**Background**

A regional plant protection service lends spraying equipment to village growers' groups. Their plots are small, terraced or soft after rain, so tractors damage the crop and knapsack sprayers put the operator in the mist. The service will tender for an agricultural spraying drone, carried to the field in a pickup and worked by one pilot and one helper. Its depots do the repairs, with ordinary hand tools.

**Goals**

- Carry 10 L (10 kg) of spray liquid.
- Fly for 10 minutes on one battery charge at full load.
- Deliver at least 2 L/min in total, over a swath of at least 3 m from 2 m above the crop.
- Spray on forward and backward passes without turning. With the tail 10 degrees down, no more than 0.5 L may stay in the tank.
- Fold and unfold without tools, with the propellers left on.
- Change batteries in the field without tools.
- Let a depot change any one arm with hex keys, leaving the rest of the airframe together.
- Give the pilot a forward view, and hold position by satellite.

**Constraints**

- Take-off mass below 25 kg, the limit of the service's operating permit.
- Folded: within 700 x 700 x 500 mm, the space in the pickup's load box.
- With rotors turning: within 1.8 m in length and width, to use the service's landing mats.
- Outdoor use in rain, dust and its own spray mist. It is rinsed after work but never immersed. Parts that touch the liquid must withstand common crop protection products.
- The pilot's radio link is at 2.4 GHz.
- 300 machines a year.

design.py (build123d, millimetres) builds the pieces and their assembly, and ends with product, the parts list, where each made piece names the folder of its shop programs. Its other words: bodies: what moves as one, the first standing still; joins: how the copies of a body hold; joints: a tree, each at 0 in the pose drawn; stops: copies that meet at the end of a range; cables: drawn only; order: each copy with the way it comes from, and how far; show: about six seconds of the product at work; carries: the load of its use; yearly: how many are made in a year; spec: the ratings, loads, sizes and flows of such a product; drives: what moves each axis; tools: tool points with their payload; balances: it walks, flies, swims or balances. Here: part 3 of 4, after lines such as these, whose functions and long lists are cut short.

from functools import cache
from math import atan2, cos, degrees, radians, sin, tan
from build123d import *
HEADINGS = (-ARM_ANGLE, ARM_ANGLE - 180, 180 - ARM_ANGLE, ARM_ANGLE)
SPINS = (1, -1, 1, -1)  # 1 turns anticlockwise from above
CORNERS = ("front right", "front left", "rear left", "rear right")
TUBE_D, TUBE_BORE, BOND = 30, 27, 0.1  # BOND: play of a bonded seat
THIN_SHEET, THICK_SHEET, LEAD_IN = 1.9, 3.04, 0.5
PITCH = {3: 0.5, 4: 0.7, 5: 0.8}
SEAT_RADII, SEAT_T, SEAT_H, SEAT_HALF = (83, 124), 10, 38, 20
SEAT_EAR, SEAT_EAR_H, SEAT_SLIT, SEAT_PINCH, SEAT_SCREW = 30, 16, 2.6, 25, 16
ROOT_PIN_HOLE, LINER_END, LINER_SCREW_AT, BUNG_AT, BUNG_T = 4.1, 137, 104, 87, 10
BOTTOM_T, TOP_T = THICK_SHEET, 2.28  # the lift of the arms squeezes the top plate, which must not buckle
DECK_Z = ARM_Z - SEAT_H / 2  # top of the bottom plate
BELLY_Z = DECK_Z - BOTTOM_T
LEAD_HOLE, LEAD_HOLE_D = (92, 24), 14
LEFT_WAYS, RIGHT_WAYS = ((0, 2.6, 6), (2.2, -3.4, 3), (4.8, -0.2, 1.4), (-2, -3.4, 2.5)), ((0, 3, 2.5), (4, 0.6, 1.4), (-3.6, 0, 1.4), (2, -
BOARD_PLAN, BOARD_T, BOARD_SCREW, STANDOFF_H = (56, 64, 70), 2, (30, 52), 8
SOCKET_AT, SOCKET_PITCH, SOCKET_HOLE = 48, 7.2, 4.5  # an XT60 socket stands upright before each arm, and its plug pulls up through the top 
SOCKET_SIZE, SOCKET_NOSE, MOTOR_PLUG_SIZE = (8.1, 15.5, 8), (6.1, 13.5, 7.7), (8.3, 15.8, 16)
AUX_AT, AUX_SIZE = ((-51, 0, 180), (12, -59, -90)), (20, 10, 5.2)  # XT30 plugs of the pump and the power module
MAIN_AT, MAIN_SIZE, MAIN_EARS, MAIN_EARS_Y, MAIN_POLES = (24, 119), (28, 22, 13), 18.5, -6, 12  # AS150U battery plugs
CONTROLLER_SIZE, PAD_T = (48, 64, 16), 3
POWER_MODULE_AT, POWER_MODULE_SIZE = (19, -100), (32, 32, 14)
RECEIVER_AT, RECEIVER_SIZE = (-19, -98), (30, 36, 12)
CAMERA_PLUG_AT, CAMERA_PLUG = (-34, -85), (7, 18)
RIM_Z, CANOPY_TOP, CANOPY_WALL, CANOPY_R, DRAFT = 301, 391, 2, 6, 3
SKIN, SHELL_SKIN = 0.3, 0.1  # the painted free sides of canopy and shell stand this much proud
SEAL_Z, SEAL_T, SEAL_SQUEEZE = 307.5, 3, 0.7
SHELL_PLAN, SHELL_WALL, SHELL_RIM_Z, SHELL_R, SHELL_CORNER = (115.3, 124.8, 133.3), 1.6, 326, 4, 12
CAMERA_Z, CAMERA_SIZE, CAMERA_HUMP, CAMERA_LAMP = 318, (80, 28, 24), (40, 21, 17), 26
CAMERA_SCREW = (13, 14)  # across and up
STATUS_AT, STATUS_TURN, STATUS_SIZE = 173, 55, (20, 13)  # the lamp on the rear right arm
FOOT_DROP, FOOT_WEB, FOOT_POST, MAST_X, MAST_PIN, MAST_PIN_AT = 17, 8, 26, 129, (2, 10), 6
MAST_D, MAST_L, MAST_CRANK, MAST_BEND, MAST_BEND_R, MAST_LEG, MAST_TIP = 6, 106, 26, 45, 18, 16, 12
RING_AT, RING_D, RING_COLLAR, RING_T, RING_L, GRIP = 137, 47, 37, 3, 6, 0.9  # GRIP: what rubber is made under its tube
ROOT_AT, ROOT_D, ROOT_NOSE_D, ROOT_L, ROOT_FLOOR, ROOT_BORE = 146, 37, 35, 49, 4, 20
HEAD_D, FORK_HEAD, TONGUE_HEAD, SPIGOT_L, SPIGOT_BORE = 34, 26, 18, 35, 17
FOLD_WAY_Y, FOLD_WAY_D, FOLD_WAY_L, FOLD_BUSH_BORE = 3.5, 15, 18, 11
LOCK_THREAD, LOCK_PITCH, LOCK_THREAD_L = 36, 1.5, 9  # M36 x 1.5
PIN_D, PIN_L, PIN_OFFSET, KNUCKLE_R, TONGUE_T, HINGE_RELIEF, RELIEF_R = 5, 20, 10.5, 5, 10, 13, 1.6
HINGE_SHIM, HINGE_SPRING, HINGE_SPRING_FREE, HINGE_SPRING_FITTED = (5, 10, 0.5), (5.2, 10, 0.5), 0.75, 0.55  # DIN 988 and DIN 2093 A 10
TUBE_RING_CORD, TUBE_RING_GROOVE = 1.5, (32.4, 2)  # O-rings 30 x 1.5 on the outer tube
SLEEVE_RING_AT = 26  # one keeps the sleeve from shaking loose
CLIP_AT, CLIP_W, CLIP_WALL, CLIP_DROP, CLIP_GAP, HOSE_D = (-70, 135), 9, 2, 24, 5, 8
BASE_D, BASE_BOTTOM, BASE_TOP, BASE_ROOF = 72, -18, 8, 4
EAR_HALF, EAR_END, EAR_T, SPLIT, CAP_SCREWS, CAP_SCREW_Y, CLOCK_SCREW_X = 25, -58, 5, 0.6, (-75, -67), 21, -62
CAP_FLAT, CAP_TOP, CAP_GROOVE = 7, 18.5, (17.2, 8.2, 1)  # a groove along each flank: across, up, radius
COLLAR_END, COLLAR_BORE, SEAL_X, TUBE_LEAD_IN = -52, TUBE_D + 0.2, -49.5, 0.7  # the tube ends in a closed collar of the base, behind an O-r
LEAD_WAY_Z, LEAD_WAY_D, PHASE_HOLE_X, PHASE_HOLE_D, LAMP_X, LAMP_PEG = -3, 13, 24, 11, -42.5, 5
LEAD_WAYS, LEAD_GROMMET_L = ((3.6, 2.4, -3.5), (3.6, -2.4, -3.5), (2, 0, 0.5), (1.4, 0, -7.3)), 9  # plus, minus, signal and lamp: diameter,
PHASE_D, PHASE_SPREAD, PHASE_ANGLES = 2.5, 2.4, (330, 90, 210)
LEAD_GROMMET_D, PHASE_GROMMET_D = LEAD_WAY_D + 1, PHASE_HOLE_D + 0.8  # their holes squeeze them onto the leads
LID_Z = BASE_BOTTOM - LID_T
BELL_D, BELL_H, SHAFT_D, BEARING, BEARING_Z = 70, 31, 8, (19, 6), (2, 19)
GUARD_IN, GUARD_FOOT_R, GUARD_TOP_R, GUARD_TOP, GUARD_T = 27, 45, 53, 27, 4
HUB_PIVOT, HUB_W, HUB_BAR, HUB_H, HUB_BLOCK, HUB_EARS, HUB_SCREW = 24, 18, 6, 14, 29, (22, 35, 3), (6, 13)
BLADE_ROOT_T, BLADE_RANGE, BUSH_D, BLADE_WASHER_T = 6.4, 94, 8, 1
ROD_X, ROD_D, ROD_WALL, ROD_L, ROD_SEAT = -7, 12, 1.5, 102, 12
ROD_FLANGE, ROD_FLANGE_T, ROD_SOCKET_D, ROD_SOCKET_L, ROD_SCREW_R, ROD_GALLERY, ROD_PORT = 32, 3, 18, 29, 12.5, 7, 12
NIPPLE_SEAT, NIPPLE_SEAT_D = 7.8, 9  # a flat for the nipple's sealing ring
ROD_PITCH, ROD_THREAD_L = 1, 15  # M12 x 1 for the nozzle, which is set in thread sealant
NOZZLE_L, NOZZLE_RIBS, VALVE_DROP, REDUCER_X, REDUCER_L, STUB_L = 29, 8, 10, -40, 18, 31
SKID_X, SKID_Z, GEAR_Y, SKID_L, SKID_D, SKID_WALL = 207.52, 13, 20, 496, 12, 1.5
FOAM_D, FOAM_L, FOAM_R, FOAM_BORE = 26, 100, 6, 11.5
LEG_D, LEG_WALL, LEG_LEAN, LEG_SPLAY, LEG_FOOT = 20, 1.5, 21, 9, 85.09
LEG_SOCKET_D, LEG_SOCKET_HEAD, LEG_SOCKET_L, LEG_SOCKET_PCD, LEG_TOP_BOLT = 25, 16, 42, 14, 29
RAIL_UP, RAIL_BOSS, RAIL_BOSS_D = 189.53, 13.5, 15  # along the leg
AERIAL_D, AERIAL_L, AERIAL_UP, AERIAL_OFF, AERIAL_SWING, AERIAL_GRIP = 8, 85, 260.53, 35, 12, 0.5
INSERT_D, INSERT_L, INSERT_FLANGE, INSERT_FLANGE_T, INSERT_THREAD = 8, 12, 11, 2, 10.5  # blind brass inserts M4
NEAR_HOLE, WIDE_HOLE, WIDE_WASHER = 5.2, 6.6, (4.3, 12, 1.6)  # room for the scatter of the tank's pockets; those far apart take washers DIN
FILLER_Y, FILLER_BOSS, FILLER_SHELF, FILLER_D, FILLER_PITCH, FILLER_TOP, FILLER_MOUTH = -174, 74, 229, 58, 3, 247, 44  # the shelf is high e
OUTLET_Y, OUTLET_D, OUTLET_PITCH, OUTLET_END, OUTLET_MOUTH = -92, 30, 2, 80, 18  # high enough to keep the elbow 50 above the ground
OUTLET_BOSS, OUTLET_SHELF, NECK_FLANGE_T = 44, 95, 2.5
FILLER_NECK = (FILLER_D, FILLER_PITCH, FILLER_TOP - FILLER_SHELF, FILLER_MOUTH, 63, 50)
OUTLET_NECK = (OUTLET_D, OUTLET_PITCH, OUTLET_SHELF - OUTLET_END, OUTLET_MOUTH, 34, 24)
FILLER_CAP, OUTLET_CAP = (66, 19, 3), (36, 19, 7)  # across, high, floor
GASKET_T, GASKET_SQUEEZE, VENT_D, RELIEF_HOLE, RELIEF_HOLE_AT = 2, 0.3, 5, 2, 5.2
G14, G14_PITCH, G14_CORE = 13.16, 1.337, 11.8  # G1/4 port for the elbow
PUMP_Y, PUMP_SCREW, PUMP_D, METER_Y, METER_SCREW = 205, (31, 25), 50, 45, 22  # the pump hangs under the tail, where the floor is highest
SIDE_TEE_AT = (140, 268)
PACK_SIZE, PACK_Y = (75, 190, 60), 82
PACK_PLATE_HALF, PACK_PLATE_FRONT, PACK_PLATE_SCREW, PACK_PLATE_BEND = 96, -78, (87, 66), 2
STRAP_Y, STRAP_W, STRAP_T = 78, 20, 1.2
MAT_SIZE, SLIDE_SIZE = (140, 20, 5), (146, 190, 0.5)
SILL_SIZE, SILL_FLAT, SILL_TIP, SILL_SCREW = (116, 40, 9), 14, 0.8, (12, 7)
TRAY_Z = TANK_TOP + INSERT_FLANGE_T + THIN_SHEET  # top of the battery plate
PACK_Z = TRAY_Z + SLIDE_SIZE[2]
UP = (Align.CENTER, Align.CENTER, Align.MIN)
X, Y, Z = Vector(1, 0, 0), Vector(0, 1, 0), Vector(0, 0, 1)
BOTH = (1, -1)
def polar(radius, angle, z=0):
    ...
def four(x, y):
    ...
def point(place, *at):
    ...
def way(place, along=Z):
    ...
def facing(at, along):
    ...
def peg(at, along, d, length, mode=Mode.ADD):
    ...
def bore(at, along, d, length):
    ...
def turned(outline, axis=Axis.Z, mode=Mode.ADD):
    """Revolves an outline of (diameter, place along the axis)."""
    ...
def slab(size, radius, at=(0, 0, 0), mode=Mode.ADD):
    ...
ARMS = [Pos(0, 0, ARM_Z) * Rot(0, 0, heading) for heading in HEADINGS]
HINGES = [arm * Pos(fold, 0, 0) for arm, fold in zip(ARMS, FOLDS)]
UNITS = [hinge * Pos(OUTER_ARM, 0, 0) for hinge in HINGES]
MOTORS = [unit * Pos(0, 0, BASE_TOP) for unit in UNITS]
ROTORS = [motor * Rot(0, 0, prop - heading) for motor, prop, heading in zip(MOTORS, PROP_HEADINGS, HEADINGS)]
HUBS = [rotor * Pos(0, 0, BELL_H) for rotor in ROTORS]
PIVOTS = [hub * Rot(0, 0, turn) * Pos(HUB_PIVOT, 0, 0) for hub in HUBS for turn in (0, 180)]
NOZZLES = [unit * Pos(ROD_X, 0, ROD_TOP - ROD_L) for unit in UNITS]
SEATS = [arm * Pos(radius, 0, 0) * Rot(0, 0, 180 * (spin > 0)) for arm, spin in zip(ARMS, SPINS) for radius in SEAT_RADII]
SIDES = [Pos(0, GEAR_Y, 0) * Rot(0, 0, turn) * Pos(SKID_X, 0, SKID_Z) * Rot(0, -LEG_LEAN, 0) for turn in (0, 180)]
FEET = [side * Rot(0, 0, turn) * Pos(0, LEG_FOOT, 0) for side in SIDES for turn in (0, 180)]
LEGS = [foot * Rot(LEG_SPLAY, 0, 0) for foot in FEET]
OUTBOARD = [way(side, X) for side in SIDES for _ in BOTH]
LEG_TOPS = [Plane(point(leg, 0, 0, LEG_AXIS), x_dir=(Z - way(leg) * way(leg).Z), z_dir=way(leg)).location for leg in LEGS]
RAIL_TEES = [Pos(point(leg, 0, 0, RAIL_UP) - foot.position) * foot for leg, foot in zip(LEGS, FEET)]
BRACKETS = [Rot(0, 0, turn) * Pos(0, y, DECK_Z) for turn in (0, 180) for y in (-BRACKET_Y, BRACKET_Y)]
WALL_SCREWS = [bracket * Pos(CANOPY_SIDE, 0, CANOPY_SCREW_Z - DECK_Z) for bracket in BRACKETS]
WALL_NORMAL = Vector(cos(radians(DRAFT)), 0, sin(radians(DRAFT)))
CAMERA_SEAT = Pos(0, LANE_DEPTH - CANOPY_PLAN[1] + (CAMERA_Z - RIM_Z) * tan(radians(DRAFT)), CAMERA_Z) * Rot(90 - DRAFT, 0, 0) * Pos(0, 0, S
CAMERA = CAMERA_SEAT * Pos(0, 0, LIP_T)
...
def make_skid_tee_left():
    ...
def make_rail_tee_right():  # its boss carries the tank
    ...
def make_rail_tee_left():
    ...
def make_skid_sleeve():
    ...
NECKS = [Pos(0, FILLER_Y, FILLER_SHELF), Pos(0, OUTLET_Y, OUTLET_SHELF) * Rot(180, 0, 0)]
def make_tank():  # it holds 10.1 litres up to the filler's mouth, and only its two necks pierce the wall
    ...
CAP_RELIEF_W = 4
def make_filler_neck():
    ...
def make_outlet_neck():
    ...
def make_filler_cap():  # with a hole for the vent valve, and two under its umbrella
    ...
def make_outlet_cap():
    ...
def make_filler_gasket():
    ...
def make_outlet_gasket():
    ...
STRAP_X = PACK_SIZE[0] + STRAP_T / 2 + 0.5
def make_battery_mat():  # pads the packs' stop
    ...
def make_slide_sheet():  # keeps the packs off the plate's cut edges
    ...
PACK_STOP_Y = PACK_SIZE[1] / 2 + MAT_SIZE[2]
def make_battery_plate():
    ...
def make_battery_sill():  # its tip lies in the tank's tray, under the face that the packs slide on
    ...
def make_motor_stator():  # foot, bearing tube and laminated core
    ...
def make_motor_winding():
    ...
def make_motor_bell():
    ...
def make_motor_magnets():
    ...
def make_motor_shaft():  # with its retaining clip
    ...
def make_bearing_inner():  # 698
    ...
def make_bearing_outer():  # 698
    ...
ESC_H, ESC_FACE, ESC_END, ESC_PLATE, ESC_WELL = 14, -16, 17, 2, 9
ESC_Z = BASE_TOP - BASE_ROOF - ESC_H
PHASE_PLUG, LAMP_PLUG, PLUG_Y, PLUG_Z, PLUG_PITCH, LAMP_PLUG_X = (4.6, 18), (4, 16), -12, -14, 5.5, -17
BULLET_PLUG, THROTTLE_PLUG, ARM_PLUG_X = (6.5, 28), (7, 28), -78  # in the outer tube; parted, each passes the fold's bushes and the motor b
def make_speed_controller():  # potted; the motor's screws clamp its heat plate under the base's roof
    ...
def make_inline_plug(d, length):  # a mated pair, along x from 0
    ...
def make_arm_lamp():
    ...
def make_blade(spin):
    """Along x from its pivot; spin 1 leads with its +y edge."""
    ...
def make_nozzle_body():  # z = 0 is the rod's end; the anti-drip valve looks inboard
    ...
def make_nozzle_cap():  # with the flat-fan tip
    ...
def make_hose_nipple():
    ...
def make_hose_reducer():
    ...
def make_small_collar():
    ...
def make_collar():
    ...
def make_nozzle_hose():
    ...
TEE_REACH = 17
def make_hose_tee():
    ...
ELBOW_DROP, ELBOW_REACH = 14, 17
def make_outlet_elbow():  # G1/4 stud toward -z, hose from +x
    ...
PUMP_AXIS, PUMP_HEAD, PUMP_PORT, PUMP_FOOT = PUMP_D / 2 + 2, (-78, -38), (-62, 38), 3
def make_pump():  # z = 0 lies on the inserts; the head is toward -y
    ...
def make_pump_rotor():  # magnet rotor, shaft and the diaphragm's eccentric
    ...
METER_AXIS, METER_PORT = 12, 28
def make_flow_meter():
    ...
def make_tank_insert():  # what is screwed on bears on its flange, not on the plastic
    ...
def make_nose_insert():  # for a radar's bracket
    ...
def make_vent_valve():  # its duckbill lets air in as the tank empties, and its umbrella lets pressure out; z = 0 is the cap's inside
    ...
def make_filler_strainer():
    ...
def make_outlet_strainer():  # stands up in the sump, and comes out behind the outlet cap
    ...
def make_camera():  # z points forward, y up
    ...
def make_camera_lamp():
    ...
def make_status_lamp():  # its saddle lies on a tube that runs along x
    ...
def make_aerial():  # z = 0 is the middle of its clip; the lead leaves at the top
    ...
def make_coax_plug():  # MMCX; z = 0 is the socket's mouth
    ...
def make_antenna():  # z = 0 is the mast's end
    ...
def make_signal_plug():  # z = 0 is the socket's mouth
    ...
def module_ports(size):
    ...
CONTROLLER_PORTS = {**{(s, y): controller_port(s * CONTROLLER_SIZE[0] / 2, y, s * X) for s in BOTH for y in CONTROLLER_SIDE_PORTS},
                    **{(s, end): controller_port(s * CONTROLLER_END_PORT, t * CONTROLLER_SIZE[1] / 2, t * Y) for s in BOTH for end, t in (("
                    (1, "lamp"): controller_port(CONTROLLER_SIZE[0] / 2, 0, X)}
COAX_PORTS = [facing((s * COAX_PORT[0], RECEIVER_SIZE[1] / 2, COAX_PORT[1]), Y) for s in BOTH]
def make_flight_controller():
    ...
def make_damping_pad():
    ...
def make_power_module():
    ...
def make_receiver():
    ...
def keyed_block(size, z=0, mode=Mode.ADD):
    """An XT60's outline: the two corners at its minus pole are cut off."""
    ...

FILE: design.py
@cache
def make_motor_socket():  # XT60, upright on the board
    with BuildPart() as socket:
        keyed_block(SOCKET_SIZE)
        keyed_block(SOCKET_NOSE, SOCKET_SIZE[2])
    return socket.part


@cache
def make_motor_plug():  # XT60; z = 0 is its mouth
    with BuildPart() as plug:
        keyed_block(MOTOR_PLUG_SIZE)
        keyed_block((SOCKET_NOSE[0] - 0.04, SOCKET_NOSE[1] - 0.04, SOCKET_NOSE[2] + 0.3), mode=Mode.SUBTRACT)
    return plug.part


@cache
def make_board_plug(size):  # lies on the board, with its leads toward +x; the two corners at its minus pole, toward +y, are cut off
    with BuildPart() as plug:
        Box(*size, align=UP)
        chamfer(plug.edges().filter_by(Axis.X).group_by(Axis.Y)[-1], size[2] / 4)
        with Locations((size[0] / 3, 0, size[2])):
            Box(size[0] / 5, size[1] / 2, 1, mode=Mode.SUBTRACT)
    return plug.part


@cache
def make_battery_socket():  # AS150U, open toward +y
    with BuildPart() as socket:
        slab((2 * MAIN_EARS + 7, 9, 3), 3, (0, MAIN_EARS_Y, 0))
        slab(MAIN_SIZE, 1)
        with Locations((0, MAIN_SIZE[1] / 2, MAIN_SIZE[2] / 2)):
            Box(MAIN_SIZE[0] - 3, 20, MAIN_SIZE[2] - 3, mode=Mode.SUBTRACT)
        with Locations(*[(s * MAIN_EARS, MAIN_EARS_Y) for s in BOTH]):
            Cylinder(1.5, 6, mode=Mode.SUBTRACT)
    return socket.part


PLUG_L = 22


@cache
def make_battery_plug():  # AS150U
    with BuildPart() as plug:
        with Locations((0, MAIN_SIZE[1] / 2, MAIN_SIZE[2] / 2)):
            Box(MAIN_SIZE[0] - 2.95, 20, MAIN_SIZE[2] - 2.95)
            with Locations((0, PLUG_L / 2, 0)):
                Box(MAIN_SIZE[0], PLUG_L, MAIN_SIZE[2])
    return plug.part


@cache
def make_battery_pack():
    with BuildPart() as pack:
        Box(*PACK_SIZE, align=UP)
        fillet(pack.edges().filter_by(Axis.Y), 4)
    return pack.part


@cache
def make_battery_strap():  # round both packs, and through the plate's slots
    height = THIN_SHEET + SLIDE_SIZE[2] + PACK_SIZE[2]
    with BuildPart() as strap:
        with BuildSketch(Plane.XZ):
            with Locations((0, height / 2 - THIN_SHEET)):
                RectangleRounded(2 * STRAP_X + STRAP_T, height + 2 * STRAP_T, 2 + STRAP_T)
                RectangleRounded(2 * STRAP_X - STRAP_T, height, 2, mode=Mode.SUBTRACT)
        extrude(amount=STRAP_W / 2, both=True)
    return strap.part


@cache
def make_skid_plug():
    with BuildPart() as plug:
        turned([(0, -10), (SKID_D - 2 * SKID_WALL - 1, -10), (SKID_D - 2 * SKID_WALL + 0.5, -8.5), (SKID_D - 2 * SKID_WALL + 0.5, 0), (SKID_D + 1, 0), (SKID_D + 1, 2), (8, 4), (0, 4.5)])
    return plug.part


def grommet(ways):  # slit, so that leads with their plugs on are laid in from the side; the slits aren't drawn
    with BuildPart() as plug:
        turned([(0, -1.5), (16, -1.5), (16, 0), (LEAD_HOLE_D, 0), (LEAD_HOLE_D, BOTTOM_T), (17, BOTTOM_T), (17, BOTTOM_T + 1.5), (0, BOTTOM_T + 1.5)])
        for x, y, d in ways:
            bore((x, y, -2), Z, d, BOTTOM_T + 4)
    return plug.part


@cache
def make_grommet():
    return grommet(LEFT_WAYS)


@cache
def make_signal_grommet():
    return grommet(RIGHT_WAYS)


@cache
def make_fold_bush():  # z = 0 is the butt face
    with BuildPart() as bush:
        turned([(FOLD_BUSH_BORE, LEAD_IN), (FOLD_WAY_D + 0.3, LEAD_IN), (FOLD_WAY_D + 0.3, FOLD_WAY_L), (FOLD_BUSH_BORE, FOLD_WAY_L)])
        fillet(bush.edges().filter_by(GeomType.CIRCLE).group_by(SortBy.RADIUS)[0], 1.8)
    return bush.part


@cache
def make_lead_grommet():  # slit like the others; it seals the leads of arm and lamp in their way, along x from 0
    with BuildPart() as plug:
        peg((0, 0, 0), X, LEAD_GROMMET_D, LEAD_GROMMET_L)
        for d, y, z in LEAD_WAYS:
            bore((0, y, z - LEAD_WAY_Z), X, d, LEAD_GROMMET_L)
    return plug.part


@cache
def make_phase_grommet():  # slit like the others; it seals the motor's leads in the base's roof
    with BuildPart() as plug:
        turned([(0, -1), (PHASE_HOLE_D + 2, -1), (PHASE_HOLE_D + 2, 0), (PHASE_GROMMET_D, 0), (PHASE_GROMMET_D, BASE_ROOF - 1), (PHASE_HOLE_D - LEAD_IN, BASE_ROOF), (0, BASE_ROOF)])
        for angle in PHASE_ANGLES:
            bore(polar(PHASE_SPREAD, angle, -1), Z, PHASE_D, BASE_ROOF + 1)
    return plug.part


# ---- Standard parts
KEY = {3: 2, 4: 2.5, 5: 3}


def hexagon(across, z, height, mode=Mode.ADD):
    with BuildSketch(Plane.XY.offset(z)) as flats:
        RegularPolygon(across / 2, 6, major_radius=False)
    extrude(flats.sketch, height, mode=mode)


def screw(m, length, head, key, depth):
    with BuildPart() as fastener:
        turned([(0, -length), (m - 0.7, -length), (m, 0.35 - length), *head, (0, head[-1][1])])
        hexagon(key, head[-1][1], -depth, Mode.SUBTRACT)
    return fastener.part


@cache
def make_button_screw(m, length):  # ISO 7380
    return screw(m, length, [(m, 0), (1.9 * m, 0), (1.9 * m, 0.1 * m), (1.55 * m, 0.36 * m), (0.85 * m, 0.55 * m)], KEY[m], 0.35 * m)


@cache
def make_cap_screw(m, length):  # ISO 4762
    head = 1.5 * m + 1
    return screw(m, length, [(m, 0), (head, 0), (head, 0.9 * m), (head - 0.2 * m, m)], KEY[m] + 0.5, 0.5 * m)


@cache
def make_sunk_screw(m, length):  # ISO 10642
    return screw(m, length, [(m, -0.62 * m), (2.24 * m, 0)], KEY[m], 0.37 * m)


@cache
def make_lock_nut():  # ISO 10511 M3
    with BuildPart() as nut:
        hexagon(5.5, 0, 2.4)
        turned([(0, 2.4), (5.2, 2.4), (4.4, 4), (0, 4)])
        bore((0, 0, 0), Z, 3, 4)
    return nut.part


@cache
def make_wide_washer():  # DIN 7349 M4
    hole, outside, thick = WIDE_WASHER
    return plain_tube(outside, (outside - hole) / 2, -thick, 0)


@cache
def make_standoff():
    with BuildPart() as standoff:
        hexagon(5.5, 0, STANDOFF_H)
        bore((0, 0, 0), Z, 3, STANDOFF_H)
    return standoff.part


@cache
def make_spring_pin(d, length):  # ISO 8752, sprung into its hole
    with BuildPart() as pin:
        Cylinder(d / 2 + 0.01, length)
        chamfer(pin.edges().filter_by(GeomType.CIRCLE), 0.18 * d, 0.1 * d)
        Cylinder(0.3 * d, length, mode=Mode.SUBTRACT)
        with Locations((d / 2, 0, 0)):
            Box(d, 0.12 * d, length, mode=Mode.SUBTRACT)
    return pin.part


@cache
def make_hinge_pin():  # ISO 8734
    with BuildPart() as pin:
        Cylinder(PIN_D / 2, PIN_L)
        chamfer(pin.edges().filter_by(GeomType.CIRCLE), 0.3)
    return pin.part


@cache
def make_hinge_shim():  # DIN 988
    inside, outside, thick = HINGE_SHIM
    return plain_tube(outside, (outside - inside - 0.1) / 2, 0, thick)

@cache
def make_hinge_spring():  # DIN 2093, at its fitted height; its outer edge stands on z = 0
    inside, outside, thick = HINGE_SPRING
    with BuildPart() as spring:
        turned([(outside, 0), (outside, thick), (inside, HINGE_SPRING_FITTED), (inside, HINGE_SPRING_FITTED - thick)])
    return spring.part


@cache
def make_tube_ring():  # O-ring 30 x 1.5
    with BuildPart() as ring:
        Torus((TUBE_D + TUBE_RING_CORD) / 2, TUBE_RING_CORD / 2)
    return ring.part


@cache
def make_blade_bush():  # the bolt clamps it between hub and bar, and the blade turns on it
    return plain_tube(BUSH_D, 1.4, 0, HUB_H - HUB_BAR)


@cache
def make_blade_washer(thick):
    return plain_tube(14, 2.9, 0, thick)


# ---- Where each copy stands
FLIP, ALONG_X = Rot(180, 0, 0), Rot(0, 90, 0)
BLADE_Z = HUB_H - BLADE_WASHER_T - BLADE_ROOT_T / 2  # a blade's lift bears on the solid washer above it, and the wave washer presses it there from below
LIDS = [unit * Pos(0, 0, LID_Z) for unit in UNITS]
CLIPS = [hinge * Pos(x, 0, 0) * Rot(0, 90, 0) * Rot(0, 0, 90) for hinge in HINGES for x in CLIP_AT]
RODS = [lid * Pos(ROD_X, 0, 0) for lid in LIDS]
MOTOR_SOCKETS = [Rot(0, 0, heading) * Pos(SOCKET_AT, 0, BOARD_TOP) for heading in HEADINGS]
MOTOR_PLUGS = [socket * Pos(0, 0, SOCKET_SIZE[2]) for socket in MOTOR_SOCKETS]
AUX_PLUGS = [Pos(x, y, BOARD_TOP) * Rot(0, 0, heading) for x, y, heading in AUX_AT]
REDUCERS = [unit * Pos(REDUCER_X, 0, LID_Z - ROD_PORT) * Rot(0, -90, 0) for unit in UNITS]
SKIDS = [side * Rot(-90, 0, 0) for side in SIDES]
RAILS = [side * Pos(0, 0, RAIL_UP * cos(radians(LEG_SPLAY))) * Rot(-90, 0, 0) for side in SIDES]
MAST_PLACES = [Pos(point(foot, MAST_X, 0, MAST_FOOT)) for foot in FOOT_PLACES]
ANTENNAS = [MAST_PLACES[0] * Pos(MAST_CRANK, 0, MAST_TOP), MAST_PLACES[1] * Pos(0, 0, MAST_L)]
MAST_PINS = [at * Pos(0, 0, -MAST_PIN_AT) * Rot(90, 0, 0) for at in ANTENNAS]
REAR_LEGS = (0, 3)  # right, left
AERIAL_CLIPS = [LEGS[k] * Pos(0, 0, AERIAL_UP) * Rot(0, 0, 180 - s * AERIAL_SWING) for k, s in zip(REAR_LEGS, BOTH)]
AERIALS = [clip * Pos(0, -AERIAL_OFF, 0) for clip in AERIAL_CLIPS]
STATUS_LAMP = ARMS[3] * round_arm(STATUS_AT, STATUS_TURN, TUBE_D)
HINGE_PINS = [hinge * Pos(0, -PIN_OFFSET, 0) for hinge in HINGES]
HINGE_SPRINGS = [pin * Pos(0, 0, TONGUE_T / 2 + HINGE_SPRING_FITTED) * turn for pin in HINGE_PINS for turn in (FLIP, Location())]
GROMMETS = [Pos(x, y, BELLY_Z) for x, y in LEAD_HOLES]  # right, left
CONTROLLER = Pos(0, 0, BOARD_TOP + PAD_T)
POWER_MODULE, RECEIVER = Pos(*POWER_MODULE_AT, DECK_Z), Pos(*RECEIVER_AT, DECK_Z)
MODULE_PORTS = [*[POWER_MODULE * port for port in module_ports(POWER_MODULE_SIZE)], *[RECEIVER * port for port in module_ports(RECEIVER_SIZE)]]
SIGNAL_PLUGS = [*[CONTROLLER * port for port in CONTROLLER_PORTS.values()], *MODULE_PORTS]
TOP_Z = DECK_Z + SEAT_H + TOP_T
CAMERA_JACK = Pos(*CAMERA_PLUG_AT, TOP_Z + CAMERA_PLUG[0] / 2) * Rot(0, 0, -90) * Pos(-CAMERA_PLUG[1] / 2, 0, 0)
FOLD_BUSHES = [hinge * facing((0, FOLD_WAY_Y, 0), s * X) for hinge in HINGES for s in (-1, 1)]
ARM_PLUGS = [Pos(ARM_PLUG_X, y, z) for y, z in ((4.2, -4), (-4.2, -4), (0, 3.2))]
LAMP_JACK, *PHASE_PLUGS = [Pos(x, PLUG_Y, PLUG_Z) * Rot(0, 0, 90) for x in (LAMP_PLUG_X, -PLUG_PITCH, 0, PLUG_PITCH)]
LEAD_GROMMET, PHASE_GROMMET = Pos(LAMP_X + LAMP_PEG / 2, 0, LEAD_WAY_Z), Pos(PHASE_HOLE_X, 0, BASE_TOP - BASE_ROOF)
FILLER = Pos(0, FILLER_Y, FILLER_TOP + GASKET_T - GASKET_SQUEEZE)
OUTLET = Pos(0, OUTLET_Y, OUTLET_END - GASKET_T + GASKET_SQUEEZE) * FLIP
ELBOW = OUTLET * Pos(0, 0, OUTLET_CAP[2])
MAIN_SOCKETS = [Pos(s * MAIN_AT[0], MAIN_AT[1], DECK_Z) for s in BOTH]
PACKS = [Pos(s * (PACK_SIZE[0] / 2 + 0.25), PACK_Y, PACK_Z) for s in BOTH]
MAIN_TEE = METER * Pos(0, METER_PORT + TEE_REACH + 12, METER_AXIS) * Rot(0, 0, 180)
SIDE_TEES = [Plane((s * SIDE_TEE_AT[0], GEAR_Y, SIDE_TEE_AT[1]), x_dir=(0, s, 0), z_dir=(-s, 0, 0)).location for s in BOTH]  # branch downward


def across(place, at, half, out):
    """The head's and the nut's seat of a cross bolt, head toward out."""
    middle = point(place, at)
    return facing(middle + out * half, out), facing(middle - out * half, -out)


LONG_BOLTS = [across(foot, SKID_TEE[2][1][0], SKID_TEE[2][1][2], out) for foot, out in zip(FEET, OUTBOARD)]
SHORT_BOLTS = [across(place, pad[0], pad[2], out) for places, pad in ((FEET, SKID_TEE[2][0]), (RAIL_TEES, RAIL_TEE[2][1])) for place, out in zip(places, OUTBOARD)]
TOP_BOLTS = [across(top, -Z * LEG_TOP_BOLT, LEG_SOCKET_D / 2, way(top, s * Y)) for top, s in zip(LEG_TOPS, 2 * BOTH)]
FASTENERS = {
    "Seat foot screw": [Pos(x, y, BELLY_Z) * FLIP for x, y in SEAT_SCREWS],
    "Seat top screw": [Pos(x, y, TOP_Z) for x, y in SEAT_SCREWS],
    "Arm screw": [Pos(x, y, TOP_Z) for x, y in ROOT_PINS],
    "Seat pinch screw": [seat * Pos(0, SEAT_PINCH, SEAT_EAR_H / 2) for seat in SEATS],
    "Shell screw": [Pos(x, y, BELLY_Z - SHELL_WALL - SHELL_SKIN) * FLIP for x, y in BRACKET_SCREWS],
    "Deck screw": [Pos(x, y, BELLY_Z) * FLIP for x, y in DECK_SCREWS],
    "Board screw": [Pos(x, y, BOARD_TOP) for x, y in four(*BOARD_SCREW)],
    "Canopy screw": [at * facing(WALL_NORMAL * SKIN, WALL_NORMAL) for at in WALL_SCREWS],
    "Antenna screw": [Pos(x, y, DECK_Z) for x, y in FOOT_SCREWS],
    "Mast screw": [foot * facing(MAST_SCREW, X) for foot in FOOT_PLACES],
    "Camera screw": [CAMERA_SEAT * Pos(s * CAMERA_SCREW[0], CAMERA_SCREW[1], -CANOPY_WALL - SKIN) * FLIP for s in BOTH],
    "Leg screw": [Pos(x, y, DECK_Z) for x, y in LEG_SCREWS],
    "Leg bolt": [head for head, _ in LONG_BOLTS + TOP_BOLTS],
    "Tee bolt": [head for head, _ in SHORT_BOLTS],
    "Tee nut": [nut for _, nut in LONG_BOLTS + SHORT_BOLTS + TOP_BOLTS],
    "Tank bolt": [facing(tee.position + out * (RAIL_BOSS + WIDE_WASHER[2]), out) for tee, out in zip(RAIL_TEES, OUTBOARD)],
    "Plate screw": [Pos(x, y, TRAY_Z + WIDE_WASHER[2]) for x, y in PLATE_SCREWS],
    "Sill screw": [SILL * Pos(s * SILL_SCREW[0], SILL_SCREW[1], SILL_SIZE[2] - 0.22) for s in BOTH],
    "Pump screw": [PUMP * Pos(x, y, PUMP_FOOT + WIDE_WASHER[2]) for x, y in four(*PUMP_SCREW)],
    "Meter screw": [METER * Pos(s * METER_SCREW, 0, 3) for s in BOTH],
    "Root screw": [arm * Pos(ROOT_AT, 0, 0) * at for arm in ARMS[:2] for at in ROOT_SCREW_PLACES],
    "Spigot screw": [*[hinge * at for hinge in HINGES for at in (FORK_SCREW, TONGUE_SCREW)], *[arm * LINER_SCREW for arm in ARMS[2:]]],
    "Clamp screw": [unit * Pos(at + Z * (SPLIT + EAR_T)) for unit in UNITS for at in EAR_SCREWS],
    "Clocking screw": [unit * Pos(CLOCK_SCREW_X, 0, CAP_TOP) for unit in UNITS],
    "Motor screw": [unit * Pos(at + Z * (BASE_TOP - BASE_ROOF - ESC_PLATE)) * FLIP for unit in UNITS for at in MOTOR_SCREWS],
    "Lid screw": [lid * Pos(at) * FLIP for lid in LIDS for at in LID_SCREWS[2:]],
    "Guard screw": [lid * Pos(at - Z * GUARD_T) * FLIP for lid in LIDS for at in LID_SCREWS[:2]],
    "Rod screw": [rod * Pos(at - Z * ROD_FLANGE_T) * FLIP for rod in RODS for at in ROD_SCREWS],
    "Hub screw": [hub * Pos(x, y, HUB_EARS[2]) for hub in HUBS for x, y in HUB_SCREWS],
    "Bar screw": [hub * Pos(0, 0, HUB_H + THICK_SHEET) for hub in HUBS],
    "Blade bolt": [pivot * Pos(0, 0, HUB_H + THICK_SHEET) for pivot in PIVOTS],
}

if __name__ == "__main__":
    assembly = Compound(children=[
        Pos(0, 0, BELLY_Z) * make_bottom_plate(),  # Bottom plate-1
        Pos(0, 0, DECK_Z + SEAT_H) * make_top_plate(),  # Top plate-1
        *[at * make_inner_seat() for at in SEATS[::2]],  # Inner seat
        *[at * make_arm_seat() for at in SEATS[1::2]],  # Arm seat
        *[at * make_shell_bracket() for at in BRACKETS],  # Shell bracket
        Location() * make_lower_shell(),  # Lower shell-1
        Location() * make_canopy(),  # Canopy-1
        Pos(0, 0, SEAL_Z) * make_canopy_seal(),  # Canopy seal-1
        GROMMETS[0] * make_signal_grommet(),  # Signal grommet-1
        GROMMETS[1] * make_grommet(),  # Grommet-1
        *[Pos(x, y, DECK_Z) * make_standoff() for x, y in four(*BOARD_SCREW)],  # Standoff
        BOARD * make_power_board(),  # Power board-1
        *[at * make_motor_socket() for at in MOTOR_SOCKETS],  # Motor socket
        *[at * make_motor_plug() for at in MOTOR_PLUGS],  # Motor plug
        *[at * make_board_plug(AUX_SIZE) for at in AUX_PLUGS],  # Auxiliary plug
        Pos(0, 0, BOARD_TOP) * make_damping_pad(),  # Damping pad-1
        CONTROLLER * make_flight_controller(),  # Flight controller-1
        POWER_MODULE * make_power_module(),  # Power module-1
        RECEIVER * make_receiver(),  # Receiver-1
        *[RECEIVER * port * make_coax_plug() for port in COAX_PORTS],  # Coax plug
        *[at * make_aerial_clip() for at in AERIAL_CLIPS],  # Aerial clip
        *[at * make_aerial() for at in AERIALS],  # Radio aerial
        STATUS_LAMP * make_status_lamp(),  # Status lamp-1
        *[at * make_signal_plug() for at in SIGNAL_PLUGS],  # Signal plug
        CAMERA_JACK * make_inline_plug(*CAMERA_PLUG),  # Camera plug-1
        *[at * make_battery_socket() for at in MAIN_SOCKETS],  # Battery socket
        *[at * make_battery_plug() for at in MAIN_SOCKETS],  # Battery plug
        CAMERA_SEAT * make_camera_bracket(),  # Camera bracket-1
        CAMERA * make_camera(),  # Camera-1
        *[CAMERA * Pos(s * CAMERA_LAMP, 0, CAMERA_SIZE[2] - 3) * make_camera_lamp() for s in BOTH],  # Camera lamp
        *[at * make_antenna_foot() for at in FOOT_PLACES],  # Antenna foot
        MAST_PLACES[0] * make_cranked_mast(),  # Cranked mast-1
        MAST_PLACES[1] * make_straight_mast(),  # Straight mast-1
        *[at * make_antenna() for at in ANTENNAS],  # Satellite antenna
        *[at * make_spring_pin(*MAST_PIN) for at in MAST_PINS],  # Mast pin
        *[arm * Pos(RING_AT, 0, 0) * ALONG_X * make_root_ring() for arm in ARMS],  # Root ring
        *[arm * Pos(ROOT_AT, 0, 0) * make_root_socket() for arm in ARMS[:2]],  # Root socket
        *[arm * make_root_liner() for arm in ARMS[2:]],  # Root liner
        *[arm * Pos(BUNG_AT, 0, 0) * ALONG_X * make_root_bung() for arm in ARMS],  # Root bung
        *[at * make_front_tube() for at in HINGES[:2]],  # Front tube
        *[at * make_rear_tube() for at in HINGES[2:]],  # Rear tube
        *[at * make_hinge_fork() for at in HINGES],  # Hinge fork
        *[at * make_hinge_pin() for at in HINGE_PINS],  # Hinge pin
        *[at * Pos(0, 0, FORK_LUGS[1][1]) * make_hinge_shim() for at in HINGE_PINS],  # Hinge shim
        *[at * make_hinge_spring() for at in HINGE_SPRINGS],  # Hinge spring
        *[at * make_hinge_tongue() for at in HINGES],  # Hinge tongue
        *[at * make_fold_bush() for at in FOLD_BUSHES],  # Fold bush
        *[at * make_lock_sleeve() for at in HINGES],  # Lock sleeve
        *[at * Pos(SLEEVE_RING_AT, 0, 0) * ALONG_X * make_tube_ring() for at in HINGES],  # Sleeve ring
        *[at * make_outer_tube() for at in HINGES],  # Outer tube
        *[at * make_hose_clip() for at in CLIPS],  # Hose clip
        *[at * make_motor_base() for at in UNITS],  # Motor base
        *[at * Pos(SEAL_X, 0, 0) * ALONG_X * make_tube_ring() for at in UNITS],  # Tube seal
        *[at * LEAD_GROMMET * make_lead_grommet() for at in UNITS],  # Lead grommet
        *[at * PHASE_GROMMET * make_phase_grommet() for at in UNITS],  # Phase grommet
        *[at * make_clamp_cap() for at in UNITS],  # Clamp cap
        *[at * Pos(LAMP_X, 0, BASE_BOTTOM) * make_arm_lamp() for at in UNITS],  # Arm lamp
        *[at * Pos(0, 0, ESC_Z) * make_speed_controller() for at in UNITS],  # Speed controller
        *[unit * at * make_inline_plug(*PHASE_PLUG) for unit in UNITS for at in PHASE_PLUGS],  # Phase plug
        *[unit * at * make_inline_plug(*BULLET_PLUG) for unit in UNITS for at in ARM_PLUGS[:2]],  # Bullet plug
        *[unit * ARM_PLUGS[2] * make_inline_plug(*THROTTLE_PLUG) for unit in UNITS],  # Throttle plug
        *[unit * LAMP_JACK * make_inline_plug(*LAMP_PLUG) for unit in UNITS],  # Lamp plug
        *[at * make_motor_lid() for at in LIDS],  # Motor lid
        *[at * make_motor_guard() for at in LIDS],  # Motor guard
        *[at * make_motor_stator() for at in MOTORS],  # Motor stator
        *[at * make_motor_winding() for at in MOTORS],  # Motor winding
        *[at * Pos(0, 0, z) * make_bearing_outer() for at in MOTORS for z in BEARING_Z],  # Bearing outer ring
        *[at * Pos(0, 0, z) * make_bearing_inner() for at in ROTORS for z in BEARING_Z],  # Bearing inner ring
        *[at * make_motor_shaft() for at in ROTORS],  # Motor shaft
        *[at * make_motor_magnets() for at in ROTORS],  # Motor magnets
        *[at * make_motor_bell() for at in ROTORS],  # Motor bell
        *[at * make_propeller_hub() for at in HUBS],  # Propeller hub
        *[at * Pos(0, 0, HUB_H) * make_hub_bar() for at in HUBS],  # Hub bar
        *[at * Pos(0, 0, HUB_BAR) * make_blade_bush() for at in PIVOTS],  # Blade bush
        *[at * Pos(0, 0, HUB_H - BLADE_WASHER_T) * make_blade_washer(BLADE_WASHER_T) for at in PIVOTS],  # Blade washer
        *[at * Pos(0, 0, HUB_BAR) * make_blade_washer(BLADE_Z - BLADE_ROOT_T / 2 - HUB_BAR) for at in PIVOTS],  # Wave washer
        *[at * Pos(0, 0, BLADE_Z) * make_blade(1) for at in PIVOTS[0:2] + PIVOTS[4:6]],  # Propeller blade CCW
        *[at * Pos(0, 0, BLADE_Z) * make_blade(-1) for at in PIVOTS[2:4] + PIVOTS[6:8]],  # Propeller blade CW
        *[at * make_rod_socket() for at in RODS],  # Rod socket
        *[at * make_drop_rod() for at in NOZZLES],  # Drop rod
        *[at * make_nozzle_body() for at in NOZZLES],  # Nozzle body
        *[at * Pos(0, 0, -NOZZLE_L) * make_nozzle_cap() for at in NOZZLES],  # Nozzle cap
        *[at * facing((-NIPPLE_SEAT, 0, -ROD_PORT), -X) * make_hose_nipple() for at in RODS],  # Hose nipple
        *[at * Pos(0, 0, 9 - STUB_L) * make_nozzle_hose() for at in REDUCERS],  # Nozzle hose
        *[at * make_hose_reducer() for at in REDUCERS],  # Hose reducer
        *[at * FLIP * make_small_collar() for at in REDUCERS],  # Small collar
        *[at * Pos(0, 0, REDUCER_L) * make_collar() for at in REDUCERS],  # Reducer collar
        *[at * make_leg_socket() for at in LEG_TOPS],  # Leg socket
        *[at * make_leg() for at in LEGS],  # Leg
        *[at * make_rail_tee_right() for at in RAIL_TEES],  # Rail tee right
        *[at * make_rail_tee_left() for at in RAIL_TEES],  # Rail tee left
        *[at * make_skid_tee_right() for at in FEET],  # Skid tee right
        *[at * make_skid_tee_left() for at in FEET],  # Skid tee left
        *[at * make_tank_rail() for at in RAILS],  # Tank rail
        *[at * make_skid() for at in SKIDS],  # Skid
        *[at * Pos(0, 0, k * (SKID_L - FOAM_L) / 2) * make_skid_sleeve() for at in SKIDS for k in (-1, 0, 1)],  # Skid sleeve
        *[at * facing(s * Z * SKID_L / 2, s * Z) * make_skid_plug() for at in SKIDS for s in BOTH],  # Skid plug
        Location() * make_tank(),  # Tank-1
        *[at * make_tank_insert() for at in INSERTS],  # Tank insert
        *[at * make_nose_insert() for at in NOSE_INSERTS],  # Nose insert
        NECKS[0] * make_filler_neck(),  # Filler neck-1
        NECKS[1] * make_outlet_neck(),  # Outlet neck-1
        NECKS[0] * Pos(0, 0, FILLER_NECK[2]) * make_filler_strainer(),  # Filler strainer-1
        NECKS[1] * Pos(0, 0, OUTLET_NECK[2]) * make_outlet_strainer(),  # Outlet strainer-1
        FILLER * Pos(0, 0, -GASKET_T) * make_filler_gasket(),  # Filler gasket-1
        FILLER * make_filler_cap(),  # Filler cap-1
        FILLER * make_vent_valve(),  # Vent valve-1
        OUTLET * Pos(0, 0, -GASKET_T) * make_outlet_gasket(),  # Outlet gasket-1
        OUTLET * make_outlet_cap(),  # Outlet cap-1
        ELBOW * make_outlet_elbow(),  # Outlet elbow-1
        ELBOW * facing((ELBOW_REACH, 0, ELBOW_DROP), X) * make_collar(),  # Elbow collar-1
        PUMP * make_pump(),  # Pump-1
        PUMP * Pos(0, 0, PUMP_AXIS) * make_pump_rotor(),  # Pump rotor-1
        METER * make_flow_meter(),  # Flow meter-1
        *[at * make_hose_tee() for at in (MAIN_TEE, *SIDE_TEES)],  # Hose tee
        Pos(0, PACK_Y, TRAY_Z - THIN_SHEET) * make_battery_plate(),  # Battery plate-1
        Pos(0, PACK_Y - PACK_STOP_Y, TRAY_Z + PACK_PLATE_BEND + MAT_SIZE[1] / 2) * Rot(-90, 0, 0) * make_battery_mat(),  # Battery mat-1
        Pos(0, PACK_Y, TRAY_Z) * make_slide_sheet(),  # Slide sheet-1
        SILL * make_battery_sill(),  # Battery sill-1
        *[at * make_battery_pack() for at in PACKS],  # Battery pack
        Pos(0, PACK_Y + STRAP_Y, TRAY_Z) * make_battery_strap(),  # Battery strap-1
        *[at * make_button_screw(4, 10) for at in FASTENERS["Seat foot screw"]],  # Seat foot screw
        *[at * make_button_screw(4, 10) for at in FASTENERS["Seat top screw"]],  # Seat top screw
        *[at * make_button_screw(4, 10) for at in FASTENERS["Arm screw"]],  # Arm screw
        *[at * make_cap_screw(4, 16) for at in FASTENERS["Seat pinch screw"]],  # Seat pinch screw
        *[at * make_button_screw(3, 8) for at in FASTENERS["Shell screw"]],  # Shell screw
        *[at * make_button_screw(3, 6) for at in FASTENERS["Deck screw"]],  # Deck screw
        *[at * make_button_screw(3, 6) for at in FASTENERS["Board screw"]],  # Board screw
        *[at * make_button_screw(3, 6) for at in FASTENERS["Canopy screw"]],  # Canopy screw
        *[at * make_button_screw(3, 8) for at in FASTENERS["Antenna screw"]],  # Antenna screw
        *[at * make_button_screw(3, 8) for at in FASTENERS["Mast screw"]],  # Mast screw
        *[at * make_button_screw(3, 10) for at in FASTENERS["Camera screw"]],  # Camera screw
        *[at * make_button_screw(4, 10) for at in FASTENERS["Leg screw"]],  # Leg screw
        *[at * make_cap_screw(3, 30) for at in FASTENERS["Leg bolt"]],  # Leg bolt

        *[at * make_cap_screw(3, 25) for at in FASTENERS["Tee bolt"]],  # Tee bolt
        *[at * make_lock_nut() for at in FASTENERS["Tee nut"]],  # Tee nut
        *[at * make_cap_screw(4, 40) for at in FASTENERS["Tank bolt"]],  # Tank bolt
        *[at * make_button_screw(4, 10) for at in FASTENERS["Plate screw"]],  # Plate screw
        *[at * make_sunk_screw(4, 16) for at in FASTENERS["Sill screw"]],  # Sill screw
        *[at * make_button_screw(4, 10) for at in FASTENERS["Pump screw"]],  # Pump screw
        *[at * make_wide_washer() for at in FASTENERS["Pump screw"] + FASTENERS["Plate screw"] + FASTENERS["Tank bolt"]],  # Wide washer
        *[at * Pos(0, 0, -2 * RAIL_BOSS - WIDE_WASHER[2]) * make_wide_washer() for at in FASTENERS["Tank bolt"]],  # Tank shim
        *[at * make_button_screw(4, 10) for at in FASTENERS["Meter screw"]],  # Meter screw
        *[at * make_button_screw(3, 5) for at in FASTENERS["Root screw"]],  # Root screw
        *[at * make_sunk_screw(3, 6) for at in FASTENERS["Spigot screw"]],  # Spigot screw
        *[at * make_cap_screw(3, 12) for at in FASTENERS["Clamp screw"]],  # Clamp screw
        *[at * make_button_screw(3, 5) for at in FASTENERS["Clocking screw"]],  # Clocking screw
        *[at * make_button_screw(4, 12) for at in FASTENERS["Motor screw"]],  # Motor screw
        *[at * make_button_screw(3, 8) for at in FASTENERS["Lid screw"]],  # Lid screw
        *[at * make_cap_screw(3, 12) for at in FASTENERS["Guard screw"]],  # Guard screw
        *[at * make_button_screw(3, 6) for at in FASTENERS["Rod screw"]],  # Rod screw
        *[at * make_button_screw(3, 8) for at in FASTENERS["Hub screw"]],  # Hub screw
        *[at * make_button_screw(3, 8) for at in FASTENERS["Bar screw"]],  # Bar screw
        *[at * make_button_screw(5, 16) for at in FASTENERS["Blade bolt"]],  # Blade bolt
    ])


# ---- The product
def copies(name, *numbers):
    return [f"{name}-{n}" for n in numbers]


def share(name, k, each=1):
    """The copies of a piece that belong to arm or side k."""
    return copies(name, *range(k * each + 1, (k + 1) * each + 1))


def one(name, k):
    return f"{name}-{k + 1}"


def xyz(vector):
    return [round(v, 4) for v in Vector(vector)]


def made(name, material, finish, **more):
    return {name: {"folder": name.lower().replace(" ", "_"), "material": material, "finish": finish, **more}}


def bought(name, sold_as, material, finish, grams, **more):
    return {name: {"bought": sold_as, "material": material, "finish": finish, "grams": grams, **more}}


def thread(male, d, pitch, start, end):
    return {"male": male, "d": d, "pitch": pitch, "from": xyz(start), "to": xyz(end)}


ALU, HARD_ALU, SHEET_ALU, PROFILE_ALU, NYLON = "aluminium 6061-T6", "aluminium 7075-T6", "aluminium 5052-H32", "aluminium 6063-T6", "PA6-GF30"
BENDING_ALU = "aluminium 6061-T4"  # for rod that is bent cold
BLACK, PLASTIC, CARBON, RED, WHITE, BLUE = "#1b1b1d anodised aluminium", "#1d1d1f plastic", "#2c2c2f plastic", "#c4101f paint", "#f1f1f4 plastic", "#1f4fc8 plastic"
FOAM = "#404040 rubber"
MOTOR = "brushless outrunner motor 6216, 150 KV, 44.4 V, 1700 W, sensorless, with two sealed ball bearings 698"
PUMP_UNIT = "brushless diaphragm pump with motor and controller, 48 V 60 W, 5 l/min, 3.5 bar, IP67"
CAMERA_UNIT = "FPV camera module with two LED lamps, 12 V 6 W"
NOZZLE_UNIT = "flat-fan spray nozzle 110-015 with 100 mesh tip screen, anti-drip valve and quarter-turn cap"
THICK_WASHER = "thick washer DIN 7349 M4, 4.3 x 12 x 1.6"
REDUCER_UNIT, ELBOW_UNIT = "push-in reducer, 8 to 6 mm tube, 10 bar", "push-in elbow G1/4, 8 mm tube, 10 bar"
# Screws in metal are set in thread lock, above all those that turn with a rotor; the lock nuts need none
SCREW_SIZES = {"ISO7380 M3x5": ("Root screw", "Clocking screw"), "ISO7380 M3x6": ("Deck screw", "Board screw", "Canopy screw", "Rod screw"),
               "ISO7380 M3x8": ("Shell screw", "Antenna screw", "Mast screw", "Lid screw", "Hub screw", "Bar screw"), "ISO7380 M3x10": ("Camera screw",), "ISO7380 M4x12": ("Motor screw",),
               "ISO7380 M4x10": ("Seat foot screw", "Seat top screw", "Arm screw", "Leg screw", "Plate screw", "Pump screw", "Meter screw"), "ISO10642 M4x16": ("Sill screw",), "ISO7380 M5x16": ("Blade bolt",),
               "ISO4762 M3x12": ("Clamp screw", "Guard screw"), "ISO4762 M4x16": ("Seat pinch screw",), "ISO4762 M3x25": ("Tee bolt",),
               "ISO4762 M3x30": ("Leg bolt",), "ISO4762 M4x40": ("Tank bolt",), "ISO10642 M3x6": ("Spigot screw",), "ISO10511 M3": ("Tee nut",)}
PIECES = {
    **made("Bottom plate", ALU, BLACK), **made("Top plate", ALU, BLACK),
    **made("Arm seat", ALU, BLACK), **made("Shell bracket", SHEET_ALU, BLACK), **made("Lower shell", "ABS", RED), **made("Canopy", "ABS", RED),
    **made("Power board", "FR4", "black"), **made("Antenna foot", ALU, BLACK), **made("Cranked mast", BENDING_ALU, BLACK), **made("Straight mast", HARD_ALU, BLACK),
    **made("Root ring", "rubber EPDM", "black rubber"), **made("Root socket", ALU, BLACK),
    **made("Hinge fork", HARD_ALU, BLACK, threads=[thread(True, LOCK_THREAD, LOCK_PITCH, -X * FORK_HEAD, X * (LOCK_THREAD_L - FORK_HEAD))]), **made("Hinge tongue", HARD_ALU, BLACK),
    **made("Lock sleeve", PROFILE_ALU, BLACK, threads=[thread(False, LOCK_THREAD, LOCK_PITCH, -X * FORK_HEAD, X * SLEEVE_RELIEF[1])]),
    **made("Hose clip", "TPU", PLASTIC), **made("Motor base", ALU, BLACK), **made("Clamp cap", PROFILE_ALU, BLACK), **made("Motor lid", SHEET_ALU, BLACK),
    **made("Motor guard", NYLON, PLASTIC), **made("Propeller hub", ALU, BLACK), **made("Hub bar", SHEET_ALU, BLACK), **made("Rod socket", "stainless steel 316L", "stainless steel"),
    **made("Drop rod", "stainless steel 316L", "stainless steel", threads=[thread(True, ROD_D, ROD_PITCH, (0, 0, 0), Z * (ROD_THREAD_L + 2 * ROD_PITCH))]),
    **made("Leg socket", ALU, BLACK), **made("Leg", ALU, BLACK), **made("Tank rail", ALU, BLACK),
    **made("Rail tee right", NYLON, PLASTIC), **made("Rail tee left", NYLON, PLASTIC), **made("Skid tee right", NYLON, PLASTIC), **made("Skid tee left", NYLON, PLASTIC),
    **made("Skid", ALU, "aluminium"), **made("Skid sleeve", "foam", "#252527 rubber"),
    **made("Tank", "HDPE", WHITE),
    **made("Filler neck", "HDPE", WHITE, threads=[thread(True, FILLER_D, FILLER_PITCH, Z * FILLER_NECK[2], Z * (NECK_FLANGE_T + CAP_RELIEF_W))]),
    **made("Outlet neck", "HDPE", WHITE, threads=[thread(True, OUTLET_D, OUTLET_PITCH, Z * OUTLET_NECK[2], Z * (NECK_FLANGE_T + CAP_RELIEF_W))]),
    **made("Filler cap", "HDPE", WHITE, threads=[thread(False, FILLER_D, FILLER_PITCH, Z * (FILLER_CAP[2] - FILLER_CAP[1]), -Z * CAP_RELIEF_W)]),
    **made("Outlet cap", "HDPE", WHITE, threads=[thread(False, OUTLET_D, OUTLET_PITCH, Z * (OUTLET_CAP[2] - OUTLET_CAP[1]), -Z * CAP_RELIEF_W)]),
    **made("Filler gasket", "rubber FKM", "black rubber"), **made("Outlet gasket", "rubber FKM", "black rubber"),
    **made("Battery plate", SHEET_ALU, BLACK), **made("Battery mat", "foam", FOAM), **made("Damping pad", "foam", FOAM),
    **made("Inner seat", ALU, BLACK), **made("Root liner", ALU, BLACK), **made("Root bung", "foam", FOAM), **made("Canopy seal", "foam", FOAM), **made("Battery sill", "acetal (POM)", PLASTIC),
    **made("Slide sheet", "PET", PLASTIC), **made("Aerial clip", "TPU", PLASTIC), **made("Camera bracket", SHEET_ALU, RED),
    **bought("Front tube", "carbon fibre tube 30 x 27, 114 long", "carbon fibre", CARBON, 24), **bought("Rear tube", "carbon fibre tube 30 x 27, 236 long", "carbon fibre", CARBON, 49),
    **bought("Outer tube", "carbon fibre tube 30 x 27, 216 long", "carbon fibre", CARBON, 45),
    **bought("Motor stator", MOTOR, "aluminium", BLACK, 125, threads=[thread(False, 4, PITCH[4], at, at + Z * 8) for at in MOTOR_SCREWS]),
    **bought("Motor winding", MOTOR, "copper", "copper", 80), **bought("Motor shaft", MOTOR, "stainless steel", "steel", 13), **bought("Motor magnets", MOTOR, "neodymium", "nickel", 43),
    **bought("Motor bell", MOTOR, "aluminium", BLACK, 75, threads=[thread(False, 3, PITCH[3], (x, y, BELL_H), (x, y, BELL_H - 5.4)) for x, y in HUB_SCREWS]),
    **bought("Bearing outer ring", MOTOR, "steel", "steel", 5), **bought("Bearing inner ring", MOTOR, "steel", "steel", 2.5),
    **bought("Speed controller", "potted brushless speed controller, 12S 52 V, 80 A, heat plate for a 30 mm bolt circle", "epoxy", PLASTIC, 65), **bought("Arm lamp", "LED position lamp, 5 V 0.5 W", "PC", WHITE, 2),
    **bought("Propeller blade CCW", "folding propeller blade 24 x 8 inch, CCW", "carbon-filled nylon", "#38383b plastic", 36),
    **bought("Propeller blade CW", "folding propeller blade 24 x 8 inch, CW", "carbon-filled nylon", "#38383b plastic", 36),
    **bought("Nozzle body", NOZZLE_UNIT, "acetal", PLASTIC, 22, threads=[thread(False, ROD_D, ROD_PITCH, (0, 0, 0), Z * ROD_THREAD_L)]), **bought("Nozzle cap", NOZZLE_UNIT, "acetal", "#12b088 plastic", 5),
    **bought("Hose nipple", "hose nipple M5 with sealing ring, for 6 x 4 tube", "stainless steel", "steel", 2, threads=[thread(True, 5, PITCH[5], (0, 0, 0), -Z * 4)]),
    **bought("Hose reducer", REDUCER_UNIT, "PBT", PLASTIC, 4), **bought("Small collar", REDUCER_UNIT, "acetal", BLUE, 0.3), **bought("Reducer collar", REDUCER_UNIT, "acetal", BLUE, 0.4),
    **bought("Outlet elbow", ELBOW_UNIT, "PBT", PLASTIC, 16, threads=[thread(True, G14, G14_PITCH, (0, 0, 0), -Z * 6.5)]), **bought("Elbow collar", ELBOW_UNIT, "acetal", BLUE, 0.4),
    **bought("Hose tee", "push-in tee, 8 mm tube, 10 bar", "PBT", PLASTIC, 9),
    **bought("Pump", PUMP_UNIT, "nylon", PLASTIC, 298), **bought("Pump rotor", PUMP_UNIT, "steel", "steel", 90),
    **bought("Flow meter", "pulse flow meter, 0.2 to 6 l/min, 5 V", "acetal", PLASTIC, 35),
    **{name: {"bought": f"blind knurled heat-set insert M4 for an 8 mm hole, 12 long, {head}", "material": "brass", "finish": "brass", "grams": grams, "threads": [thread(False, 4, PITCH[4], Z * proud, -Z * INSERT_THREAD)]}
       for name, head, proud, grams in (("Tank insert", "flanged", INSERT_FLANGE_T, 4.7), ("Nose insert", "plain", 0.5, 3.5))},
    **bought("Camera", CAMERA_UNIT, "ABS", PLASTIC, 60, threads=[thread(False, 3, PITCH[3], (s * CAMERA_SCREW[0], CAMERA_SCREW[1], 0), (s * CAMERA_SCREW[0], CAMERA_SCREW[1], 8)) for s in BOTH]),
    **bought("Camera lamp", CAMERA_UNIT, "PC", WHITE, 2), **bought("Satellite antenna", "GNSS receiver with antenna and compass, 5 V 0.5 W", "ASA", WHITE, 35),
    **bought("Flight controller", "agricultural flight controller with IMU and barometer, 5 V 5 W", "aluminium", BLACK, 87),
    **bought("Power module", "power module with battery voltage sensing and CAN, 60 V in, 5 V 3 A and 12 V 2 A out", "aluminium", BLACK, 40), **bought("Receiver", "2.4 GHz control and video receiver with two MMCX aerial sockets, 12 V 3 W", "ABS", PLASTIC, 25),
    **bought("Radio aerial", "2.4 GHz sleeve dipole aerial, 2 dBi, sealed, with coaxial lead", "ABS", PLASTIC, 7), **bought("Coax plug", "MMCX snap-on coaxial plug, 50 ohm", "brass", "brass", 0.4),
    **bought("Status lamp", "LED status lamp of the flight controller, 5 V 0.5 W, sealed", "PC", WHITE, 5),
    **bought("Motor socket", "XT60 upright board socket, 60 A", "nylon", "#e8b010 plastic", 3.5), **bought("Motor plug", "XT60 lead plug, 60 A", "nylon", "#e8b010 plastic", 3.5),
    **bought("Auxiliary plug", "XT30 board socket and plug, 30 A", "nylon", "#e8b010 plastic", 2.5),
    **bought("Nozzle hose", "polyurethane hose 6 x 4", "TPU", "clear", 0.6, tube=6, flexible=True),
    **bought("Battery socket", "AS150U panel socket with signal pins, 70 A lasting, 150 A for a minute", "nylon", PLASTIC, 18, threads=[thread(False, 3, PITCH[3], (s * MAIN_EARS, MAIN_EARS_Y, 0), (s * MAIN_EARS, MAIN_EARS_Y, 3)) for s in BOTH]),
    **bought("Battery plug", "AS150U anti-spark plug with signal pins, 70 A lasting, 150 A for a minute", "nylon", PLASTIC, 16),
    **bought("Battery pack", "lithium polymer smart battery 6S, 22.2 V 12 Ah, 25 C, with charge protection, thermistor, fuel gauge and isolated CAN lead", "lithium polymer", "#232326 plastic", 1550),
    **bought("Battery strap", "hook-and-loop strap, 20 wide", "fabric", "black fabric", 12, flexible=True),
    **bought("Skid plug", "ribbed tube plug for 12 x 1.5 tube", "TPE", PLASTIC, 1), **bought("Fold bush", "cable bush with round mouths for a 15 mm hole, bore 11", "TPU", PLASTIC, 1.5),
    **bought("Grommet", "split multi-cable grommet for a 14 mm hole, 3 mm panel, cables 6, 3, 2.5 and 1.4", "rubber EPDM", "black rubber", 1),
    **bought("Signal grommet", "split multi-cable grommet for a 14 mm hole, 3 mm panel, two cables 2.5 and two 1.4", "rubber EPDM", "black rubber", 1),
    **bought("Signal plug", "JST GH latching plug", "nylon", WHITE, 0.2), **bought("Camera plug", "keyed round in-line plug and socket, 4 pins, sealed", "PVC", PLASTIC, 2),
    **bought("Bullet plug", "4 mm bullet plug and socket in sealing silicone sleeves, 60 A", "brass", PLASTIC, 3), **bought("Phase plug", "3.5 mm bullet plug and socket in sealing silicone sleeves, 50 A", "brass", PLASTIC, 1.5),
    **bought("Throttle plug", "keyed round in-line plug and socket, 3 pins, sealed to IP67", "PVC", PLASTIC, 2), **bought("Lamp plug", "keyed round miniature in-line plug and socket, 2 pins, sealed", "PVC", PLASTIC, 0.5),
    **bought("Filler strainer", "basket strainer for a 44 mm filler, 30 mesh stainless", "PP", WHITE, 8), **bought("Outlet strainer", "thimble suction strainer for an 18 mm outlet, 80 mesh stainless", "PP", WHITE, 3),
    **bought("Wide washer", THICK_WASHER, "stainless steel", "stainless steel", 1.2), **bought("Tank shim", THICK_WASHER, "stainless steel", "stainless steel", 1.2),
    **bought("Standoff", "brass board spacer M3, 8 long, tapped through", "brass", "brass", 1.3, threads=[thread(False, 3, PITCH[3], (0, 0, 0), Z * STANDOFF_H)]),
    **bought("Wave washer", "wave spring washer 8 x 14 x 0.15, 1.08 high when free, 25 N at 0.6", "stainless spring steel 301", "steel", 0.12),
    **bought("Blade washer", "ptfe washer 8.2 x 14 x 1", "PTFE", WHITE, 0.2), **bought("Blade bush", "round spacer M5 x 8, bore 5.2, outside 8", "stainless steel", "steel", 1.8),
    **bought("Hinge pin", "dowel pin ISO 8734 5 m6 x 20, hardened and ground, stainless", "stainless steel 420, hardened", "steel", 3),
    **bought("Hinge shim", "shim washer DIN 988 5 x 10 x 0.5, stainless", "stainless spring steel 301", "steel", 0.2),
    **bought("Hinge spring", f"disc spring DIN 2093 A 10 x 5.2 x 0.5, stainless, {HINGE_SPRING_FREE} high when free, 320 N at {HINGE_SPRING_FITTED}", "stainless spring steel 301", "steel", 0.2),
    **bought("Mast pin", "slotted spring pin ISO 8752 2 x 10, heavy duty, stainless", "stainless spring steel 301", "steel", 0.15),
    **bought("Vent valve", "duckbill and umbrella combination valve for a 5 mm hole, lets in at 5 mbar and out at 15 mbar", "rubber FKM", "#f1f1f4 rubber", 0.4),
    **bought("Lead grommet", "split multi-cable sealing insert for a 13 mm hole, 9 long, cables 3.6, 3.6, 2 and 1.4", "rubber EPDM", "black rubber", 1.2),
    **bought("Phase grommet", "split multi-cable sealing insert with flange for an 11 mm hole, three cables 2.5", "rubber EPDM", "black rubber", 0.6),
    **{name: {"bought": "ORING 30x1.5", "material": "rubber FKM"} for name in ("Sleeve ring", "Tube seal")},
    **{name: {"bought": size, "material": "stainless steel", "finish": "stainless steel"} for size, names in SCREW_SIZES.items() for name in names},
}


def blade(n):
    """The copy on pivot n."""
    return f"Propeller blade {'CCW' if SPINS[n // 2] > 0 else 'CW'}-{n // 4 * 2 + n % 2 + 1}"


def inner_tube(k):
    return one("Front tube", k) if k < 2 else one("Rear tube", k - 2)


def spigot(k):
    return one("Root socket", k) if k < 2 else one("Root liner", k - 2)


def parts(k, **counts):
    return [copy for name, each in counts.items() for copy in share(name.replace("_", " "), k, each)]


def stator_parts(k):
    return parts(k, Motor_stator=1, Motor_winding=1, Bearing_outer_ring=2)


def bell_parts(k):
    return parts(k, Motor_bell=1, Motor_magnets=1, Motor_shaft=1, Bearing_inner_ring=2)


def reducer_parts(k):
    return parts(k, Hose_reducer=1, Small_collar=1, Reducer_collar=1)


def blade_joint(n):
    return f"{CORNERS[n // 2]} blade {n % 2 + 1}"


MASTS = ("Cranked mast-1", "Straight mast-1")
TANK_INSERTS = share("Tank insert", 0, len(INSERTS)) + share("Nose insert", 0, 2)
BODIES = {"frame": ["Bottom plate-1"], "pump rotor": ["Pump rotor-1"], "filler cap": ["Filler cap-1", "Filler gasket-1", "Vent valve-1"]}
